We make pneumatic handling modules and sell them through dealers to builders of small assembly machines.
We need a small two-jaw parallel gripper head for our 20 mm actuator, sold separately from it.

1. Volume is 800 a year. We are a precision machining shop: no moulds or dies, small batches, assembly by hand.
2. The jaws move in opposite directions, 5 mm each, and repeat the centre of the grip within 0.05 mm.
3. Each jaw grips from outside with 40 N at 6 bar, with fingers reaching 50 mm below the head. Work weighs up to 0.2 kg.
4. The actuator is fixed. It has a round nose, 15 mm in diameter and 9 mm long. Its 8 mm piston rod ends in an M4 thread behind a recess 6 mm wide and 1 mm deep. Stop screws set 9 mm of travel, with the rod's end from 2.5 to 11.5 mm beyond the nose. At 6 bar the rod retracts with 188 N, of which a spring gives 30 N. Air is 4 to 8 bar.
5. If the air fails, that spring must keep the work gripped.
6. The user sets the head to any angle about the actuator's axis, and fits it with one hex key.
7. Users keep their fingers: 10 mm wide, each held by two M4 screws 8 mm apart.
8. In service, jaws open and without fingers, it stays within 45 x 30 x 40 mm, height last. It weighs at most 90 g, since it rides on fast arms.
9. It works indoors at 0 to 50 °C, for 30 million cycles. Users can grease it.
10. Dealers stock the head loose, so whatever joins it to the actuator must travel attached to it.

---

## Turning 9 mm down into 5 mm across

The piston rod moves along the actuator's axis and the jaws move across it. I have 9 mm of rod travel for 5 mm at each jaw, and 188 N to share between two jaws.

A pinion between rod and jaw racks moves the jaw as far as the rod, so it gives 188 / 2 = 94 N a jaw and wastes 4 mm of travel. Two bell cranks could use the full travel, but each has a pivot and two sliding ends, which makes six small joints to wear. A wedge does it with one moving piece. At 30° to the axis it needs 5 / tan 30° = 8.66 mm, which leaves 0.34 mm for play. At 25° it would need 10.7 mm, which I don't have. At 35° the ideal force drops from 163 to 134 N a jaw. I take 30°. Pulling the wedge up closes the jaws, so the actuator's spring works in the gripping direction.

With friction at 0.15 the wedge gives 94 / tan(30° + 8.5°) = 118 N a jaw. Most of what is lost after that goes in the jaw guides.

## Long guides in a short head

The finger tip is 50 mm below the jaw and the guide rod 12 mm above the jaw's sole, so the lever is 62 mm. Two plain jaw blocks with the wedge between them could each be only 6 mm long in a closed span of 24 mm. The friction at the bearing's two mouths then takes 2 x 0.15 x 62 / 6 = 3.1 times the grip, and 118 / 4.1 = 29 N is left. That fails.

So each jaw is an L. A 6 mm cross plate carries the finger, and an 18 mm arm reaches past the wedge slider, one arm at the front and one at the rear. About 17 mm of the arm's bore bears on the rod. The loss falls to 1.09 times the grip, and 118 / 2.09 = 56 N is left before the slider's own guide friction. I estimate 46 to 55 N in all. Both jaws are the same part, turned half a turn.

A freshly greased jaw may press with 75 N at the tip at 6 bar. That is 75 x 62 = 4650 N mm, or about 270 N at each mouth of the long bearing. The rods are bought 5 mm precision shafts spanning 34 mm between the legs. With the jaws open, the arm's mouth sits 16 mm from the far leg: 4650 / 34 x 16 = 2190 N mm, or 178 MPa in the rod. At 8 bar the piston pulls with 158 x 8 / 6 + 30 = 241 N, 1.28 times as much, which makes 228 MPa. That is easy for hardened bearing steel, which endures over 500 MPa.

The jaws are 7075 aluminium. In steel the pair would go from 21 to about 59 g and the head to about 115 g. Only 0.8 mm of metal lies between the wedge groove and the rod bore, so there is no room for bearing bushes. The bores are reamed and hard anodised, and run greased with 0.03 to 0.05 mm of play.

## Keeping the slider from twisting

The slider has a slanted rib on each broad face, leaning opposite ways, and each runs in a groove in one jaw's arm. The two side forces lie about 9 mm apart and twist the slider. Flat faces must take this. On closing, a raised land beside each rib bears on a sunk face of the arm; on opening, a pad on the rib's other side bears on the arm. The twist puts about 115 N on each land at 6 bar.

With the jaws open, the arm ends only 1 mm past the middle, just short of the land. A longer arm would hit the other jaw's plate on closing. So I extend the arm by a small shoe, 4 mm long and 4 mm high, and give the other plate a pocket for it. The pocket opens the inner side of the short bearing over 4.2 of its 6 mm, which I accept because the long bearing carries the finger. The bore is opened to 5.2 mm along the shoe, so a cocked jaw doesn't pry it off.

At 6 bar a closing flank takes 94 / (sin 30° + 0.15 cos 30°) = 149 N. When fully open, about 5 mm of it faces the rib, 0.7 mm wide: 149 / (5 x 0.7) = 43 MPa. The slider is case-hardened 16MnCr5, ground on ribs, lands, pads and bore. Play in the bore lets a jaw cock by 0.05 / 17, or 0.17°. Allowing for elastic give, I let the lower part of the closing flank fall away by 0.3°, so the load moves up off its thin tip.

## Joining and turning on the actuator

The body is an inverted U, 40 x 25 x 27 mm. Its 14.5 mm bridge holds a 15 H7 socket, 11 mm deep. An upright slit and one M4 screw clamp the nose. A level slit frees the rear half as a tongue 10 mm high, so the screw bends that tongue and not the bridge that holds the rods in line.

The slider must be firm on the piston rod, yet turn on it while the user sets the angle. A hardened bush passes through the slider, with a collar above and a washer below, and an M4 x 20 screw clamps bush and washer to the rod. With the jaws open the rod's end is 9 + 11.5 = 20.5 mm below the body's top, so under a 2 mm collar the slider starts at 22.5 mm. The sleeve is 8.1 mm long in an 8 mm slider, so 0.1 mm stays free. The tight screw takes up to about 0.07 mm of that, by estimate. The sleeve is 4.99 h5 in a 5 H6 bore, which centres the grip. A 6 mm ring centres the bush on the rod.

For shipping, this set is screwed into the right jaw's lower finger thread.

## Making and assembling 800

Everything that isn't bought is cut from bar. Body and jaws are milled from 7075, and both jaw bores are reamed in one setting. Bush, ring and washer are turned from 420 stainless, hardened and ground.

The legs leave only about 1 mm of metal beside the rods, so a press fit would keep them under lasting stress. I slip the rods into 5.02 mm seats and bond them.

The fitter greases the jaws except their bores, slides the slider's rib into one jaw, slides the second jaw on, and lifts the group between the legs. Each rod enters from the left, stops 2 mm short of its shoulder, gets retaining compound at both ends and goes home. The jaws stand half open while it cures. The bores are greased only after that, since grease would spoil the bond. A 4.5 mm hole through each shoulder takes a drift for service. Clamp screw and coupling set follow. The head has no cable or hose, since the air stays in the actuator.

## Check against the brief

1. Volume and shop: met; no moulds or dies.
2. Stroke: met, 5 mm a jaw. Repeatability of 0.05 mm: to be tested, with the rubber pads from 5 on the fingers; the sleeve has at most 0.023 mm of play.
3. Grip of 40 N: to be tested. With straight 50 mm fingers I expect 46 to 55 N at a friction of 0.15, but 34 to 43 N at 0.2, so dry guides can miss it. If they do, arms and body must be lengthened, for which 45 - 40 = 5 mm is free. With 22 mm of bearing instead of 17 mm, the 34 N becomes 34 x 2.46 / 2.13 = 39 N, so the guides must also be kept from running dry. Long fingers offset sideways will fall short and need their own force chart, which the buyer has yet to accept. For 0.2 kg, 2 x 0.1 x 40 = 8 N holds 2 N of weight, a margin of 4 at rest. The arm's acceleration eats into it, here and under 5, so the buyer must name it.
4. Actuator: it fits, and 8.66 mm lies within its 9 mm. At 4 bar it pulls with 158 x 4 / 6 + 30 = 135 N, so even the 34 N from 3 leaves 24 N, which holds 2 x 0.1 x 24 = 4.8 N: met for 2 N at rest. Operation at 8 bar: to be tested, for the reason under 9.
5. Air failure: to be tested, with rubber pads on the fingers; without them it is missed for smooth work of 0.2 kg. The spring closes the jaws, but alone gives only 7 to 9 N a jaw, and at a friction of 0.1 that holds 2 x 0.1 x 7 = 1.4 N against a weight of 2 N. So each head comes with two pads for the user to bond to the fingers, cut from bought self-adhesive nitrile strip, 10 mm wide and 1 mm thick. They travel in a small bag tied round the sleeve of the parked coupling set. Even with the guides at a friction of 0.2, where the spring gives 34 x 30 / 188 = 5.4 N a jaw, pads with a friction of 0.3 hold 2 x 0.3 x 5.4 = 3.2 N, 1.6 times the weight. Below a friction of 2 / (2 x 5.4) = 0.19 the work slips, and oil may bring the pads that low. So they have to be tested before release on smooth work of 0.2 kg, dry and oily, and the pads' give may cost some repeatability. If oily work slips, they need a ledge under it; if the centre strays, a harder strip. Like the fingers, the pads aren't in the model.
6. Any angle: met. One key: both screws take a 3 mm key, but it isn't shown that the piston rod stays still at the coupling screw's 3.3 N m; ask the buyer what holds it.
7. Fingers: met, with a 10 G8 slot and M4 threads 8 mm apart. Screws may enter 5 mm at most, or they foul the slider. The pads from 5 take 1 mm of the opening at each finger.
8. Size: met, 40 x 25 x 36.1 mm. The height includes the coupling screw's head, which stands 1.1 mm below the soles when open. Mass: met, about 77 g.
9. Temperature and 30 million cycles: to be tested. The weakest place is the corner where groove and shoe meet. At 8 bar with long offset fingers I estimate it just below the alloy's fatigue strength, with little margin. Hard anodising lowers that strength, so the stress must be worked out against the coated alloy's, and the corner given a larger radius if it fails. The rib's upper end also presses hard on a new flank until it beds in, a pressure still to be calculated, and the open guides depend on regular greasing. How long the rubber pads last is untested too. The user must replace a worn or loose pad, or smooth work may drop when the air fails. The brief provides only for greasing, so this stays open with the buyer.
10. Loose parts: met; the set travels in the jaw.

design.py (build123d, millimetres) builds the pieces and their assembly, and ends with product, the parts list, where each made piece names the folder of its shop programs. Its other words: bodies: what moves as one, the first standing still; joins: how the copies of a body hold; joints: a tree, each at 0 in the pose drawn; holds_by: the pair that keeps a setting, or hand, or load; stops: copies that meet at the end of a range; loops: pins that close a linkage; order: each copy with the way it comes from, and how far; show: about six seconds of the product at work; stands: false if it is held, hung or bolted down; mounted: what a wall, door or bench holds; along: threaded on before the wire is fixed; hosted: borne by the machine named in part_of; part_of: the larger machine; yearly: how many are made in a year; spec: the ratings, loads, sizes and flows of such a product; tools: tool points with their payload; tolerances: datums, sizes and fits that matter, by piece.

FILE: design.py
"""Parallel gripper head for a 20 mm pneumatic actuator: a wedge slider drives two L-shaped jaws along two rods."""
from math import cos, radians, tan

from build123d import *


# General
HEIGHT = 35                     # top face to the jaws' soles
DEPTH = 25                      # body and jaws, front to rear
EDGE = 0.3                      # broken edges and lead-ins
M4, M4_PITCH, M4_CORE, M4_CLEAR = 4, 0.7, 3.3, 4.5
M4_SINK = 4.6                   # countersink at a thread's mouth
DRILL_POINT = 140

# Motion
STROKE = 5                      # each jaw
WEDGE_ANGLE = 30                # ribs and grooves against the socket's axis
SLOPE = tan(radians(WEDGE_ANGLE))  # jaw travel for each mm of the slider; up closes the jaws
OPENING = 4.7

# Body
BODY_LENGTH = 40
BODY_HEIGHT = 27
BRIDGE = 14.5                   # solid part above the jaws
CHANNEL = 34                    # between the legs, which stop the opening jaws
CHANNEL_RADIUS = 0.5
WINDOW, WINDOW_HEIGHT = 10.6, 10  # way for the finger through each leg
SOCKET = 15                     # 15 H7, takes the actuator's nose
SOCKET_DEPTH = 11
SOCKET_LEAD = 0.5
ROD_WAY = 11                    # lets the piston rod through
RELIEF, RELIEF_DEPTH = 18, 1.5  # room for the raised slider
SLIT = 2                        # upright slit, as deep as the socket
TONGUE_SLIT = 1                 # level slit that frees the rear half as a clamping tongue
TONGUE_SAW = 40                 # the level slit runs out in this saw's arc
CLAMP_X, CLAMP_DROP = 15, 4.5   # clamp screw, from the socket's axis and below the top
CLAMP_SEAT, CLAMP_SEAT_DEPTH = 7.4, 4  # counterbore in the rear face
CLAMP_SCREW = 20

# Guide rods: precision shafts 5 h5, slipped in from the left up to a shoulder and bonded, so the thin eyes bear no press
ROD = 5
ROD_LENGTH = 39
ROD_PITCH = 18
ROD_DROP = 23                   # below the top
ROD_SEAT = 5.02                 # reamed H7: 0.02 to 0.04 of gap for the retaining compound
ROD_MOUTH, MOUTH_ANGLE = 6.8, 120  # lead-in and well for the compound in the left leg; it just nicks the leg's edge
ROD_SHOULDER = 0.6              # left unreamed in the right leg; the rod's chamfer lands on it
ROD_VENT = 4.5                  # through the shoulder: takes the compound, and a drift for service

# Jaw: sizes as cut; the hard anodising grows outward by half its thickness
COAT = 0.04
JAW_HEIGHT = 20
PLATE = 6                       # cross plate, the short bearing
ARM = 18                        # long bearing
ARM_FACE = 4.1                  # inner face from the middle plane; an 8 mm piston rod passes between the arms
ROD_BORE = 5.07                 # reamed H7: 0.03 to 0.05 of play once anodised
FINGER_SLOT, FINGER_SLOT_DEPTH = 10, 1  # 10 G8 finger seat
FINGER_SLOT_CUT = FINGER_SLOT + 0.02 + COAT  # its width is gauged to G8 once anodised
FINGER_DROPS = (23, 31)         # M4 finger threads below the top; screws go in 5 at most
SOLE_X, SOLE_PITCH = 12, 17     # one more M4 in each sole, the two in line when closed
SOLE_THREAD, SOLE_DRILL = 5, 7
GROOVE = 3.2                    # wedge groove
GROOVE_DEPTH = 1.55
GROOVE_ROOT = 0.5               # radius under the opening flank
CLOSING_ROOT = 0.75             # radius under the closing flank, which also carries the shoe
RUN_OUT_Z, RUN_OUT = 14, 0.3    # below this height the closing flank falls away by as much as a gripping jaw cocks, so the rib bears along it and spares its thin tip
GREASE, GREASE_DEPTH = 0.8, 0.36  # closed vee groove that stores grease under the slider's pad
GREASE_OFFSET = -4.7            # beside the wedge groove's middle, well clear of the opening flank
GREASE_Z = (8.5, 11.5)
BANK = 2.9                      # from the groove to the sunk face on which the slider's land runs
TIP = 0.3                       # land where a slanted flank runs out
SHOE = 4                        # carries the sunk face on past the arm's end, lying behind the rod
SHOE_Z, SHOE_BACK = (8.5, 12.5), 8  # its underside and top, and its back from the middle plane
SHOE_CORNER, SHOE_ROOT = 0.6, 0.5
SHOE_BORE = 5.2                 # keeps the shoe off the rod, so a cocked jaw bears in its arm and doesn't pry the shoe
POCKET_GAP = (0.6, 0.9)         # in the cross plate, beside and above the other jaw's shoe
POCKET_DEPTH, POCKET_RADIUS = SHOE + 0.2, 1.5

# Wedge slider: its ribs twist it, and flat faces carry that into the jaws, the lands on closing and the pads on opening
SLIDER_WIDTH = 11.8
SLIDER_HEIGHT = 8
SLIDER_CORE = 7.8               # clear of the jaws
SLIDER_BORE = 5                 # 5 H6, turns on the coupling bush
SLIDER_DROP = 30.5              # underside below the top, jaws open
PAD_FACE = ARM_FACE - COAT / 2 - 0.02  # ground; 0.02 of play a side
LAND = 0.4                      # the land stands so far above the pad, and the jaw's face is sunk as far
LAND_GAP = BANK + 0.2           # from the rib to the land
RIB = GROOVE - COAT - 0.04      # ground; 0.04 of play
RIB_HEIGHT = 1.5                # above the pad
RIB_X = 0.6                     # middle of the rear rib at the underside
RIB_EDGE, CLOSING_EDGE = GROOVE_ROOT, CLOSING_ROOT  # chamfers along the crest, clear of the groove's roots
RIB_LEAD = 0.4                  # lead-in at both ends of each flank
SLIDING_EDGE = 0.15             # tumbled radius round pads and lands, and at the jaw's edge that the land passes

# Coupling set, which joins the slider to the piston rod and is delivered parked in a finger thread
SLEEVE = SLIDER_BORE - 0.01     # ground h5; centres the slider, and stays free when the tight screw swells it
FLOAT = 0.1                     # more than the tight screw takes from sleeve, collar and washer, so the head can be turned on the nose
SLEEVE_LENGTH = SLIDER_HEIGHT + FLOAT
SLEEVE_BORE = 4.1
SLEEVE_EDGE = 0.05              # the end face carries the screw's preload
COLLAR, COLLAR_HEIGHT = 7.8, 2
RING_SEAT, RING_SEAT_DEPTH = 6, 1  # 6 H6
RING, RING_HEIGHT, RING_BORE = RING_SEAT - 0.02, 2, 4.2
WASHER, WASHER_HEIGHT = 7.8, 1.5
WASHER_SINK = 4.8               # on the head's side; clears the fillet under an ISO 4762 M4 head (4.7)
FINE_EDGE = 0.2
COUPLING_SCREW = 20             # goes 7.4 into the piston rod

# Cap screws ISO 4762 M4
HEAD, HEAD_HEIGHT, HEAD_EDGE = 7, 4, 0.4
HEAD_BAND, BAND_STEP = 0.7, 0.15  # plain band under the knurl
KNURLS, KNURL_DEPTH = 48, 0.05
KEY, KEY_DEPTH = 3, 2.2
SCREW_LEAD = 0.45
HEAD_FILLET = 0.2

# Places that follow from the sizes
ROD_Z = HEIGHT - ROD_DROP
ROD_X = BODY_LENGTH / 2 - ROD_SHOULDER + EDGE - (ROD - ROD_VENT) / 2 - ROD_LENGTH
LAND_FACE, RIB_CREST = PAD_FACE + LAND, PAD_FACE + RIB_HEIGHT
FINGER_Z = [HEIGHT - drop for drop in FINGER_DROPS]
SLIDER_LOW = HEIGHT - SLIDER_DROP
GROOVE_X = CHANNEL / 2 + RIB_X + SLIDER_LOW * SLOPE  # middle of the groove at the sole, from the jaw's outer face
JAW_X = CHANNEL / 2 - STROKE + OPENING
SLIDER_Z = SLIDER_LOW + (STROKE - OPENING) / SLOPE
RING_X = JAW_X - FINGER_SLOT_DEPTH
BUSH_X = RING_X + RING_HEIGHT - RING_SEAT_DEPTH
WASHER_X = BUSH_X + COLLAR_HEIGHT + SLEEVE_LENGTH
UP = (Align.CENTER, Align.CENTER, Align.MIN)


def flank(x0, offset, z):
    """The point (x, z) on a slanted flank that lies offset beside the line through (x0, 0)."""
    return (x0 + offset / cos(radians(WEDGE_ANGLE)) - z * SLOPE, z)


def on_slant(x0, offset, y, z):
    """The same point in space, at depth y."""
    return [flank(x0, offset, z)[0], y, z]


def tip_height(x0, offset, end):
    """The height at which a flank comes within TIP of the side face at x = end."""
    return (flank(x0, offset, 0)[0] - end + TIP) / SLOPE


def shoe_section(face):
    """Corners (y, z) of the guide shoe, from its inner face at y = face."""
    low, high = SHOE_Z
    return [(face, low), (SHOE_BACK - SHOE_CORNER, low), (SHOE_BACK, low + SHOE_CORNER), (SHOE_BACK, high), (face, high)]


def rib_outline():
    """Corners (x, z) of the rear rib, with its lead-ins."""
    rise, corners = RIB_LEAD * cos(radians(WEDGE_ANGLE)), []
    for z, way in ((0, 1), (SLIDER_HEIGHT, -1)):
        first, second = (flank(RIB_X, side * way * RIB / 2, z)[0] for side in (-1, 1))
        corners += [flank(RIB_X, -way * RIB / 2, z + way * rise), (first + way * RIB_LEAD, z),
                    (second - way * RIB_LEAD, z), flank(RIB_X, way * RIB / 2, z + way * rise)]
    return corners


RUN_OUT_X, RUN_OUT_SLOPE = flank(GROOVE_X, GROOVE / 2, RUN_OUT_Z)[0], tan(radians(WEDGE_ANGLE + RUN_OUT))
JAW_TIP_Z = RUN_OUT_Z - (ARM - TIP - RUN_OUT_X) / RUN_OUT_SLOPE
LAND_TIP_Z = tip_height(RIB_X, RIB / 2 + LAND_GAP, SLIDER_WIDTH / 2)
POCKET_MIDDLE = (-(ARM_FACE + SHOE_BACK) / 2, sum(SHOE_Z) / 2)
POCKET = (SHOE_BACK - ARM_FACE + 2 * POCKET_GAP[0], SHOE_Z[1] - SHOE_Z[0] + 2 * POCKET_GAP[1])
MOUTH_START, MOUTH_ARC = -60, 170  # the long bore's mouth is chamfered from here through this arc, clear of the shoe


def make_body():
    """Origin: the middle of the top face."""
    leg_end = -BODY_HEIGHT
    with BuildPart() as body:
        # U-shaped block
        with BuildSketch(Plane.XZ) as outline:
            Rectangle(BODY_LENGTH, BODY_HEIGHT, align=(Align.CENTER, Align.MAX))
            with Locations((0, -BRIDGE)):
                Rectangle(CHANNEL, BODY_HEIGHT, align=(Align.CENTER, Align.MAX), mode=Mode.SUBTRACT)
            fillet(outline.vertices().group_by(Axis.Y)[1], CHANNEL_RADIUS)
            corners = outline.vertices().group_by(Axis.Y)
            chamfer(corners[0] + corners[-1], EDGE)
        extrude(amount=DEPTH / 2, both=True)
        chamfer(body.edges().group_by(Axis.Y)[0] + body.edges().group_by(Axis.Y)[-1], EDGE)
        # Finger windows
        with BuildSketch(Plane.YZ):
            with Locations((0, leg_end)):
                RectangleRounded(WINDOW, 2 * WINDOW_HEIGHT, CHANNEL_RADIUS)
        extrude(amount=BODY_LENGTH / 2, both=True, mode=Mode.SUBTRACT)
        # Socket, way for the piston rod, room for the slider
        CounterSinkHole(SOCKET / 2, SOCKET / 2 + SOCKET_LEAD, SOCKET_DEPTH, 90)
        Hole(ROD_WAY / 2)
        with Locations((0, 0, -BRIDGE)):
            Cylinder(RELIEF / 2, RELIEF_DEPTH, align=UP, mode=Mode.SUBTRACT)
        # Seats of the guide rods: through the left leg, and up to a shoulder in the right one
        with Locations(Plane((-BODY_LENGTH / 2, 0, -ROD_DROP), (0, 1, 0), (-1, 0, 0))):
            with GridLocations(ROD_PITCH, 0, 2, 1):
                CounterSinkHole(ROD_SEAT / 2, ROD_MOUTH / 2, BODY_LENGTH - ROD_SHOULDER, MOUTH_ANGLE)
        with Locations(Plane((BODY_LENGTH / 2, 0, -ROD_DROP), (0, 1, 0), (1, 0, 0))):
            with GridLocations(ROD_PITCH, 0, 2, 1):
                CounterSinkHole(ROD_VENT / 2, ROD_VENT / 2 + FINE_EDGE, ROD_SHOULDER, 90)
        # Clamp screw: thread in the front half, counterbore in the tongue
        with Locations(Plane((CLAMP_X, -DEPTH / 2, -CLAMP_DROP), z_dir=(0, -1, 0))):
            CounterSinkHole(M4 / 2, M4_SINK / 2, DEPTH / 2, 90)
        with Locations(Plane((CLAMP_X, DEPTH / 2, -CLAMP_DROP), z_dir=(0, 1, 0))):
            CounterBoreHole(M4_CLEAR / 2, CLAMP_SEAT / 2, CLAMP_SEAT_DEPTH, DEPTH / 2)
        # Upright slit, its edges broken on the top and on the end
        Box(BODY_LENGTH / 2, SLIT, SOCKET_DEPTH, align=(Align.MIN, Align.CENTER, Align.MAX), mode=Mode.SUBTRACT)
        vee = SLIT / 2 + EDGE
        with BuildSketch(Plane.YZ):
            Polygon((-vee, 0), (0, -vee), (vee, 0), align=None)
        extrude(amount=BODY_LENGTH / 2, mode=Mode.SUBTRACT)
        with BuildSketch():
            with Locations((BODY_LENGTH / 2, 0)):
                Polygon((0, vee), (-vee, 0), (0, -vee), align=None)
        extrude(amount=-SOCKET_DEPTH + TONGUE_SLIT, mode=Mode.SUBTRACT)
        # Level slit under the tongue
        with BuildSketch(Plane.XY.offset(-SOCKET_DEPTH)):
            with Locations((SOCKET / 2, (TONGUE_SAW - SLIT) / 2)):
                Circle(TONGUE_SAW / 2)
                Rectangle(BODY_LENGTH, TONGUE_SAW, align=(Align.MIN, Align.CENTER))
        extrude(amount=TONGUE_SLIT, mode=Mode.SUBTRACT)
    return body.part


def make_jaw():
    """Origin: the middle of the outer face's lower edge. The arm lies at the rear and points along +x."""
    rear, inner = Plane.XZ.offset(-DEPTH / 2), Plane.XZ.offset(-ARM_FACE)
    with BuildPart() as jaw:
        # Cross plate and arm
        for length, depth in ((PLATE, DEPTH), (ARM, DEPTH / 2 - ARM_FACE)):
            with BuildSketch(rear) as outline:
                Rectangle(length, JAW_HEIGHT, align=Align.MIN)
                chamfer(outline.vertices(), EDGE)
            extrude(amount=depth)
        chamfer(jaw.edges().group_by(Axis.Y)[0] + jaw.edges().group_by(Axis.Y)[-1], EDGE)
        # Guide shoe
        with BuildSketch(Plane.YZ.offset(ARM)):
            Polygon(*shoe_section(ARM_FACE), align=None)
        extrude(amount=SHOE)
        roots = jaw.edges(Select.LAST).filter_by_position(Axis.X, ARM - TIP, ARM + TIP)
        fillet([e for e in roots if ARM_FACE + TIP < e.center().Y < SHOE_BACK + TIP and SHOE_Z[0] - TIP < e.center().Z < SHOE_Z[1] + TIP], SHOE_ROOT)
        # Sunk face for the slider's land, over the arm's corner and the shoe
        with BuildSketch(inner):
            Polygon(flank(GROOVE_X, GROOVE / 2 + BANK, 0), (2 * ARM, JAW_HEIGHT), flank(GROOVE_X, GROOVE / 2 + BANK, JAW_HEIGHT), align=None)
        extrude(amount=-LAND, mode=Mode.SUBTRACT)
        chamfer(jaw.edges().group_by(Axis.X)[-1], EDGE)
        fillet(jaw.edges().sort_by_distance((ARM, ARM_FACE + LAND, (SHOE_Z[1] + JAW_HEIGHT) / 2))[0], SLIDING_EDGE)
        # Grease groove
        with BuildSketch(inner):
            SlotCenterPoint(flank(GROOVE_X, GREASE_OFFSET, sum(GREASE_Z) / 2), flank(GROOVE_X, GREASE_OFFSET, GREASE_Z[1]), GREASE)
        extrude(amount=-GREASE_DEPTH, taper=45, mode=Mode.SUBTRACT)
        # Wedge groove, with rounded roots and the closing flank's run-out
        below, above = -GROOVE, JAW_HEIGHT + GROOVE
        with BuildPart(mode=Mode.SUBTRACT) as groove:
            with BuildSketch(inner):
                Polygon(flank(GROOVE_X, -GROOVE / 2, below), (ARM + SHOE, below), (ARM + SHOE, JAW_TIP_Z), (ARM - TIP, JAW_TIP_Z), (RUN_OUT_X, RUN_OUT_Z),
                        flank(GROOVE_X, GROOVE / 2, above), flank(GROOVE_X, -GROOVE / 2, above), align=None)
            extrude(amount=-GROOVE_DEPTH)
            floor = groove.edges().group_by(Axis.Y)[-1].sort_by(SortBy.LENGTH)
            fillet(floor[:-1].filter_by_position(Axis.Z, JAW_TIP_Z - TIP, JAW_HEIGHT), CLOSING_ROOT)
            fillet(floor[-1], GROOVE_ROOT)
        # Bearing bores, with a lead-in at each mouth
        for y, length in ((ROD_PITCH / 2, ARM + SHOE), (-ROD_PITCH / 2, PLATE)):
            with Locations(Plane((0, y, ROD_Z), z_dir=(-1, 0, 0)), Plane((length, y, ROD_Z), z_dir=(1, 0, 0))):
                CounterSinkHole(ROD_BORE / 2, ROD_BORE / 2 + EDGE, length, 90)
        bore = Axis((ARM, ROD_PITCH / 2, ROD_Z), (1, 0, 0))
        with BuildSketch(Plane(bore.position, bore.direction, Vector(0, 0, 1).rotate(Axis.X, MOUTH_START))):
            Polygon((0, ROD_BORE / 2 + EDGE), (-2 * EDGE, ROD_BORE / 2 - EDGE), (0, ROD_BORE / 2 - EDGE), align=None)
        revolve(axis=bore, revolution_arc=MOUTH_ARC, mode=Mode.SUBTRACT)
        # Relief along the shoe, running out into the long bearing with a radius
        with BuildPart(mode=Mode.SUBTRACT) as relief:
            with BuildSketch(Plane(bore.position, z_dir=bore.direction).offset(-GROOVE_ROOT)):
                Circle(SHOE_BORE / 2)
            extrude(amount=SHOE + GROOVE_ROOT)
            fillet(relief.edges().sort_by(Axis.X)[0], GROOVE_ROOT)
        # Pocket for the other jaw's shoe
        with BuildSketch(Plane.YZ.offset(PLATE)):
            with Locations(POCKET_MIDDLE):
                RectangleRounded(*POCKET, POCKET_RADIUS)
        extrude(amount=-POCKET_DEPTH, mode=Mode.SUBTRACT)
        # Finger slot and threads
        Box(FINGER_SLOT_DEPTH, FINGER_SLOT_CUT, JAW_HEIGHT, align=(Align.MIN, Align.CENTER, Align.MIN), mode=Mode.SUBTRACT)
        with Locations(*[Plane((FINGER_SLOT_DEPTH, 0, z), z_dir=(-1, 0, 0)) for z in FINGER_Z]):
            CounterSinkHole(M4 / 2, M4_SINK / 2, PLATE, 90)
        # Thread in the sole
        with Locations(Plane((SOLE_X, SOLE_PITCH / 2, 0), z_dir=(0, 0, -1))):
            CounterSinkHole(M4 / 2, M4_SINK / 2, SOLE_THREAD, 90)
            Hole(M4_CORE / 2, SOLE_DRILL)
        with Locations((SOLE_X, SOLE_PITCH / 2, SOLE_DRILL)):
            Cone(M4_CORE / 2, 0, M4_CORE / 2 / tan(radians(DRILL_POINT / 2)), align=UP, mode=Mode.SUBTRACT)
    return jaw.part


def make_wedge_slider():
    """Origin: the middle of the underside. Front and rear are alike after half a turn."""
    side, land = SLIDER_WIDTH / 2, RIB / 2 + LAND_GAP
    pad_outline = [(-side, 0), flank(RIB_X, 0, 0), flank(RIB_X, 0, SLIDER_HEIGHT), (-side, SLIDER_HEIGHT)]
    land_outline = [flank(RIB_X, land, LAND_TIP_Z), (side, LAND_TIP_Z), (side, SLIDER_HEIGHT), flank(RIB_X, land, SLIDER_HEIGHT)]
    with BuildPart() as slider:
        Box(SLIDER_WIDTH, SLIDER_CORE, SLIDER_HEIGHT, align=UP)
        # On each broad face the pad, the land, and the rib that drives a jaw both ways
        for outline, height in ((pad_outline, PAD_FACE), (land_outline, LAND_FACE), (rib_outline(), RIB_CREST)):
            for way in (1, -1):
                with BuildSketch(Plane((0, way * SLIDER_CORE / 2, 0), (way, 0, 0), (0, -way, 0))):
                    Polygon(*outline, align=None)
                extrude(amount=SLIDER_CORE / 2 - height)
            levels = slider.edges().group_by(Axis.Y)
            rims = levels[0] + levels[-1]
            if height < RIB_CREST:
                fillet(rims, SLIDING_EDGE)
            else:
                crests = rims.group_by(SortBy.LENGTH)[-1].sort_by_distance((0, 0, SLIDER_HEIGHT / 2))
                chamfer(crests[:2], CLOSING_EDGE)
                chamfer(crests[2:], RIB_EDGE)
        # Bore for the coupling bush
        with Locations(Plane.XY.offset(SLIDER_HEIGHT), Plane(z_dir=(0, 0, -1), origin=(0, 0, 0))):
            CounterSinkHole(SLIDER_BORE / 2, SLIDER_BORE / 2 + EDGE, SLIDER_HEIGHT, 90)
    return slider.part


def make_coupling_bush():
    """Origin: the middle of the collar's free face; the sleeve points along +z."""
    with BuildPart() as bush:
        Cylinder(COLLAR / 2, COLLAR_HEIGHT, align=UP)
        chamfer(bush.edges().filter_by(GeomType.CIRCLE), FINE_EDGE)
        Cylinder(SLEEVE / 2, COLLAR_HEIGHT + SLEEVE_LENGTH, align=UP)
        chamfer(bush.edges().sort_by(Axis.Z)[-1], SLEEVE_EDGE)
        Hole(SLEEVE_BORE / 2)
        with Locations(Plane(z_dir=(0, 0, -1), origin=(0, 0, 0))):
            CounterSinkHole(RING_SEAT / 2, RING_SEAT / 2 + FINE_EDGE, RING_SEAT_DEPTH, 90)
    return bush.part


def make_centring_ring():
    with BuildPart() as ring:
        Cylinder(RING / 2, RING_HEIGHT, align=UP)
        chamfer(ring.edges().filter_by(GeomType.CIRCLE), EDGE)
        Hole(RING_BORE / 2)
    return ring.part


def make_thrust_washer():
    """Origin: the middle of the face that bears on sleeve and slider."""
    with BuildPart() as washer:
        Cylinder(WASHER / 2, WASHER_HEIGHT, align=UP)
        chamfer(washer.edges().filter_by(GeomType.CIRCLE), FINE_EDGE)
        with Locations((0, 0, WASHER_HEIGHT)):
            CounterSinkHole(SLEEVE_BORE / 2, WASHER_SINK / 2, WASHER_HEIGHT, 90)
    return washer.part


def make_guide_rod():
    with BuildPart() as rod:
        Cylinder(ROD / 2, ROD_LENGTH, align=UP)
        chamfer(rod.edges().filter_by(GeomType.CIRCLE), EDGE)
    return rod.part


def make_cap_screw(length):
    """ISO 4762 M4 with a knurled head."""
    band = HEAD / 2 - BAND_STEP
    with BuildPart() as screw:
        with BuildSketch(Plane.XZ) as half:
            Polygon((0, -length), (M4 / 2 - SCREW_LEAD, -length), (M4 / 2, SCREW_LEAD - length), (M4 / 2, 0), (band - FINE_EDGE, 0),
                    (band, FINE_EDGE), (band, HEAD_BAND - BAND_STEP), (HEAD / 2, HEAD_BAND),
                    (HEAD / 2, HEAD_HEIGHT - HEAD_EDGE), (HEAD / 2 - HEAD_EDGE, HEAD_HEIGHT), (0, HEAD_HEIGHT), align=None)
            fillet(half.vertices().sort_by_distance((M4 / 2, 0))[0], HEAD_FILLET)
        revolve(axis=Axis.Z)
        with BuildSketch():
            Circle(HEAD)
            Polygon(*[Vector(HEAD / 2 - KNURL_DEPTH * (k % 2), 0).rotate(Axis.Z, k * 180 / KNURLS) for k in range(2 * KNURLS)], align=None, mode=Mode.SUBTRACT)
        extrude(amount=HEAD_HEIGHT, mode=Mode.SUBTRACT)
        with BuildSketch(Plane.XY.offset(HEAD_HEIGHT)):
            RegularPolygon(KEY / 2, 6, major_radius=False)
        extrude(amount=-KEY_DEPTH, mode=Mode.SUBTRACT)
    return screw.part


if __name__ == "__main__":
    jaw, rod = make_jaw(), make_guide_rod()
    along_x, parked = (0, 90, 0), FINGER_Z[1]
    assembly = Compound(children=[
        Location((0, 0, HEIGHT)) * make_body(),  # Body-1
        *[Location((ROD_X, side * ROD_PITCH / 2, ROD_Z), along_x) * rod for side in (-1, 1)],  # Guide rod
        Location((CLAMP_X, DEPTH / 2 - CLAMP_SEAT_DEPTH, HEIGHT - CLAMP_DROP), (-90, 0, 0)) * make_cap_screw(CLAMP_SCREW),  # Clamp screw-1
        Location((-JAW_X, 0, 0)) * jaw,  # Jaw-1
        Location((JAW_X, 0, 0), (0, 0, 180)) * jaw,  # Jaw-2
        Location((0, 0, SLIDER_Z)) * make_wedge_slider(),  # Wedge slider-1
        Location((RING_X, 0, parked), along_x) * make_centring_ring(),  # Centring ring-1
        Location((BUSH_X, 0, parked), along_x) * make_coupling_bush(),  # Coupling bush-1
        Location((WASHER_X, 0, parked), along_x) * make_thrust_washer(),  # Thrust washer-1
        Location((WASHER_X + WASHER_HEIGHT, 0, parked), along_x) * make_cap_screw(COUPLING_SCREW),  # Coupling screw-1
    ])

GRIP = 40
PISTON = 188                    # newtons at 6 bar: the 20 mm piston's full area, or 158 round its rod and 30 from its spring
FINGER, FINGER_LOAD = 50, 75    # longest finger below the sole, and the most that freshly greased jaws press with at its tip
TWIST_LOAD = 115                # the most with which a land presses on a shoe
JAW_RANGE = [OPENING - STROKE, OPENING]  # positive closes
WEDGE_RANGE = [travel / SLOPE for travel in JAW_RANGE]
RIB_MIDDLE = [flank(RIB_X, 0, SLIDER_HEIGHT / 2)[0], (ARM_FACE + RIB_CREST - CLOSING_EDGE) / 2, SLIDER_Z + SLIDER_HEIGHT / 2]
SLIDER_FACES = [  # a point on each ground face at the rear, and its band: both flanks, pad, land, crest
    *[(on_slant(RIB_X, side * RIB / 2, RIB_MIDDLE[1], SLIDER_HEIGHT / 2), 0.005) for side in (-1, 1)],
    (on_slant(RIB_X, -RIB, PAD_FACE, SLIDER_HEIGHT / 4), 0.005),
    (on_slant(RIB_X, RIB + LAND_GAP, LAND_FACE, SLIDER_HEIGHT * 3 / 4), 0.005),
    (on_slant(RIB_X, 0, RIB_CREST, SLIDER_HEIGHT / 2), 0.02)]

# The head is sold without its actuator, so it has no drive, cable or sensor of its own.
# In service the coupling set holds the slider on the piston rod: the collar pushes the jaws open, the washer pulls them shut.
# Its screw is tightened to 2.6 to 3.3 N m. The actuator's stops are set to 9 mm of travel: 8.66 for the jaws' stroke, and the play in float, ribs and guides.
# Bores, grooves, guide faces, sleeve and washer are packed with lithium grease NLGI 2, and greased again in service.
product = {
    "name": "Parallel gripper head for a 20 mm pneumatic actuator",
    "yearly": 800,
    "part_of": "pneumatic gripper module",
    "stands": False,
    "mounted": ["Body-1"],
    "pieces": {
        "Body": {"folder": "body", "material": "aluminium 7075-T6", "finish": "#303238 anodised aluminium"},
        "Jaw": {"folder": "jaw", "material": "aluminium 7075-T6", "finish": "#3d3a42 hard anodised aluminium"},
        "Wedge slider": {"folder": "wedge_slider", "material": "case-hardening steel 16MnCr5", "finish": "blackened steel"},
        "Coupling bush": {"folder": "coupling_bush", "material": "stainless steel 420", "finish": "stainless steel"},
        "Centring ring": {"folder": "centring_ring", "material": "stainless steel 420", "finish": "stainless steel"},
        "Thrust washer": {"folder": "thrust_washer", "material": "stainless steel 420", "finish": "stainless steel"},
        "Guide rod": {"bought": f"hardened and ground precision shaft {ROD} h5 x {ROD_LENGTH}, ends chamfered", "material": "bearing steel 100Cr6", "finish": "polished steel", "grams": 6},
        "Clamp screw": {"bought": f"ISO4762 M4x{CLAMP_SCREW}", "finish": "zinc steel"},
        "Coupling screw": {"bought": f"ISO4762 M4x{COUPLING_SCREW}, class 8.8, with a reusable thread lock patch", "finish": "zinc steel"},
    },
    "bodies": {
        "frame": ["Body-1", "Guide rod-1", "Guide rod-2", "Clamp screw-1"],
        "slider": ["Wedge slider-1"],
        "left jaw": ["Jaw-1"],
        "right jaw": ["Jaw-2", "Centring ring-1", "Coupling bush-1", "Thrust washer-1", "Coupling screw-1"],  # the set as parked
    },
    "joins": [["Guide rod-1", "Body-1", "glue"], ["Guide rod-2", "Body-1", "glue"]],  # anaerobic retaining compound, in both legs
    "joints": [
        {"name": "wedge", "type": "slide", "on": "frame", "moves": "slider", "at": [0, 0, SLIDER_Z], "axis": [0, 0, 1],
         "range": WEDGE_RANGE, "hosted": True, "holds_by": "load"},  # the actuator's piston rod centres, moves and holds the slider
        {"name": "left jaw", "type": "slide", "on": "frame", "moves": "left jaw", "at": [-JAW_X + ARM / 2, ROD_PITCH / 2, ROD_Z], "axis": [1, 0, 0], "range": JAW_RANGE},
        {"name": "right jaw", "type": "slide", "on": "frame", "moves": "right jaw", "at": [JAW_X - ARM / 2, -ROD_PITCH / 2, ROD_Z], "axis": [-1, 0, 0], "range": JAW_RANGE},
    ],
    "loops": [
        {"type": "slot", "between": [jaw_body, "slider"], "at": [way * RIB_MIDDLE[0], way * RIB_MIDDLE[1], RIB_MIDDLE[2]], "axis": [0, 1, 0], "along": [-way * SLOPE, 0, 1]}
        for jaw_body, way in (("left jaw", 1), ("right jaw", -1))
    ],
    "stops": [  # both jaws meet their legs together; in service the actuator's stop screws can shorten the stroke
        {"joint": "wedge", "at": WEDGE_RANGE[0], "between": ["Jaw-1", "Body-1"]},
        {"joint": "wedge", "at": WEDGE_RANGE[1], "between": ["Jaw-1", "Jaw-2"]},
    ],
    # The work is held between the customer's fingers; the tool point is given on a finger's seat
    "tools": [{"on": "Jaw-1", "at": [-JAW_X + FINGER_SLOT_DEPTH, 0, sum(FINGER_Z) / 2], "payload_kg": 0.2}],
    "order": [
        {"put": ["Body-1"]},
        {"group": "jaws", "steps": [
            {"put": ["Jaw-1"]},
            {"put": ["Wedge slider-1"], "from": [SLOPE, 0, -1], "travel": 25},
            {"put": ["Jaw-2"], "from": [SLOPE, 0, 1], "travel": 30}]},
        {"put": ["@jaws"], "from": [0, 0, -1], "travel": 20},
        # Each rod stops 2 short of its shoulder, gets the compound at both ends and is pushed home; the half-open jaws align the rods as it cures.
        {"put": ["Guide rod-1"], "from": [-1, 0, 0], "travel": 45},
        {"put": ["Guide rod-2"], "from": [-1, 0, 0], "travel": 45},
        {"put": ["Clamp screw-1"], "from": [0, 1, 0], "travel": 30},
        {"group": "coupling set", "steps": [
            {"put": ["Coupling screw-1"]},
            {"put": ["Thrust washer-1"], "from": [-1, 0, 0], "travel": 25},  # countersink toward the head
            {"put": ["Coupling bush-1"], "from": [-1, 0, 0], "travel": 20},
            {"put": ["Centring ring-1"], "from": [-1, 0, 0], "travel": 12}]},
        {"put": ["@coupling set"], "from": [1, 0, 0], "travel": 12},
    ],
    "show": [
        {"move": {"wedge": WEDGE_RANGE[1]}, "seconds": 1.5},
        {"move": {"wedge": WEDGE_RANGE[0]}, "seconds": 1.5},
        {"move": {"wedge": WEDGE_RANGE[1]}, "seconds": 1.5},
        {"move": {"wedge": 0}, "seconds": 1.5},
    ],
    "tolerances": {
        "Body": {"general": "ISO 2768-mK", "datums": [[-SOCKET, 0, 0], [0, 0, -SOCKET_DEPTH / 2]],
                 "features": [{"at": [0, 0, -SOCKET_DEPTH / 2], "d": SOCKET, "size": "H7", "ra": 0.8},
                              *[{"at": [end * (BODY_LENGTH + CHANNEL) / 4, side * ROD_PITCH / 2, -ROD_DROP], "size": "H7", "position": 0.02}
                                for end in (-1, 1) for side in (-1, 1)]]},
        "Jaw": {"general": "ISO 2768-mK",  # before anodising; datums: the arm's guide face, the outer face, the sole
                "datums": [[PLATE + 2, ARM_FACE, SHOE_Z[0] / 2], [0, ROD_PITCH / 2, SHOE_Z[0] / 2], [PLATE / 2, 0, 0]],
                "features": [*[{"at": [PLATE / 4, side * ROD_PITCH / 2, ROD_Z], "d": ROD_BORE, "size": "H7", "position": 0.02, "ra": 0.4} for side in (-1, 1)],
                             *[{"at": on_slant(GROOVE_X, side * GROOVE / 2, RIB_MIDDLE[1], (RUN_OUT_Z + JAW_HEIGHT) / 2), "place": 0.01, "ra": 0.8} for side in (-1, 1)],
                             {"at": [RUN_OUT_X + (RUN_OUT_Z - ROD_Z) * RUN_OUT_SLOPE, RIB_MIDDLE[1], ROD_Z], "place": 0.01, "ra": 0.8},
                             {"at": on_slant(GROOVE_X, 0, ARM_FACE + GROOVE_DEPTH, ROD_Z), "place": 0.02},
                             {"at": [ARM + SHOE / 2, ARM_FACE + LAND, sum(SHOE_Z) / 2], "place": 0.01, "ra": 0.8},
                             *[{"at": [FINGER_SLOT_DEPTH / 2, side * FINGER_SLOT_CUT / 2, JAW_HEIGHT / 2], "place": 0.01} for side in (-1, 1)],
                             {"at": [FINGER_SLOT_DEPTH, 0, sum(FINGER_Z) / 2], "place": 0.02}]},
        "Wedge slider": {"general": "ISO 2768-fH", "datums": [[-SLIDER_CORE / 2, 0, 0], [0, 0, SLIDER_HEIGHT / 2]],
                         "features": [{"at": [0, 0, SLIDER_HEIGHT / 2], "size": "H6", "ra": 0.4},
                                      {"at": [SLIDER_CORE / 2, 0, SLIDER_HEIGHT], "place": 0.01, "ra": 0.4},
                                      *[{"at": [way * x, way * y, z], "place": band, "ra": 0.4} for way in (1, -1) for (x, y, z), band in SLIDER_FACES]]},
        "Coupling bush": {"general": "ISO 2768-fH", "datums": [[(COLLAR + SLEEVE) / 4, 0, COLLAR_HEIGHT], [SLEEVE / 2, 0, SLEEVE_LENGTH / 2]],
                          "features": [{"at": [SLEEVE / 2, 0, SLEEVE_LENGTH / 2], "size": "h5", "ra": 0.4},
                                       {"at": [(SLEEVE + SLEEVE_BORE) / 4, 0, COLLAR_HEIGHT + SLEEVE_LENGTH], "place": 0.01},
                                       {"at": [RING_SEAT / 2, 0, RING_SEAT_DEPTH / 2], "size": "H6", "position": 0.02},
                                       {"at": [COLLAR / 2, 0, COLLAR_HEIGHT / 2], "size": "h9"}]},
        "Centring ring": {"general": "ISO 2768-fH", "datums": [[(RING + RING_BORE) / 4, 0, 0], [RING / 2, 0, RING_HEIGHT / 2]],
                          "features": [{"at": [RING / 2, 0, RING_HEIGHT / 2], "size": "h6"},
                                       {"at": [(RING + RING_BORE) / 4, 0, RING_HEIGHT], "place": 0.01}]},
        "Thrust washer": {"general": "ISO 2768-fH", "datums": [[(WASHER + WASHER_SINK) / 4, 0, 0], [WASHER / 2, 0, WASHER_HEIGHT / 2]],
                          "features": [{"at": [WASHER / 2, 0, WASHER_HEIGHT / 2], "size": "h9"},
                                       {"at": [(WASHER + WASHER_SINK) / 4, 0, WASHER_HEIGHT], "place": 0.01, "ra": 0.4}]},
    },
    "spec": {
        "size": [None, DEPTH, HEIGHT],  # 40 long without the parked coupling set
        "grams": 77,
        "celsius": [0, 50],
        "mates": [["Jaw-1", "M4"], ["Jaw-2", "M4"]],
        # The grip at the tips of the longest fingers, and the slider's twist on the shoes
        "loads": [load for copy, way in (("Jaw-1", -1), ("Jaw-2", 1)) for load in (
            {"on": copy, "newtons": FINGER_LOAD, "way": [way, 0, 0], "at": [way * (JAW_X - FINGER_SLOT_DEPTH), 0, -FINGER]},
            {"on": copy, "newtons": TWIST_LOAD, "way": [0, -way, 0], "at": [way * (JAW_X - ARM - SHOE + EDGE), -way * (ARM_FACE + LAND), sum(SHOE_Z) / 2]})],
        # The air works in the actuator, and none passes through the head
        "work": [{"drive": "wedge", "by": "fluid", "out": out, "travel": STROKE, "newtons": GRIP, "rated": PISTON} for out in ("left jaw", "right jaw")],
    },
}
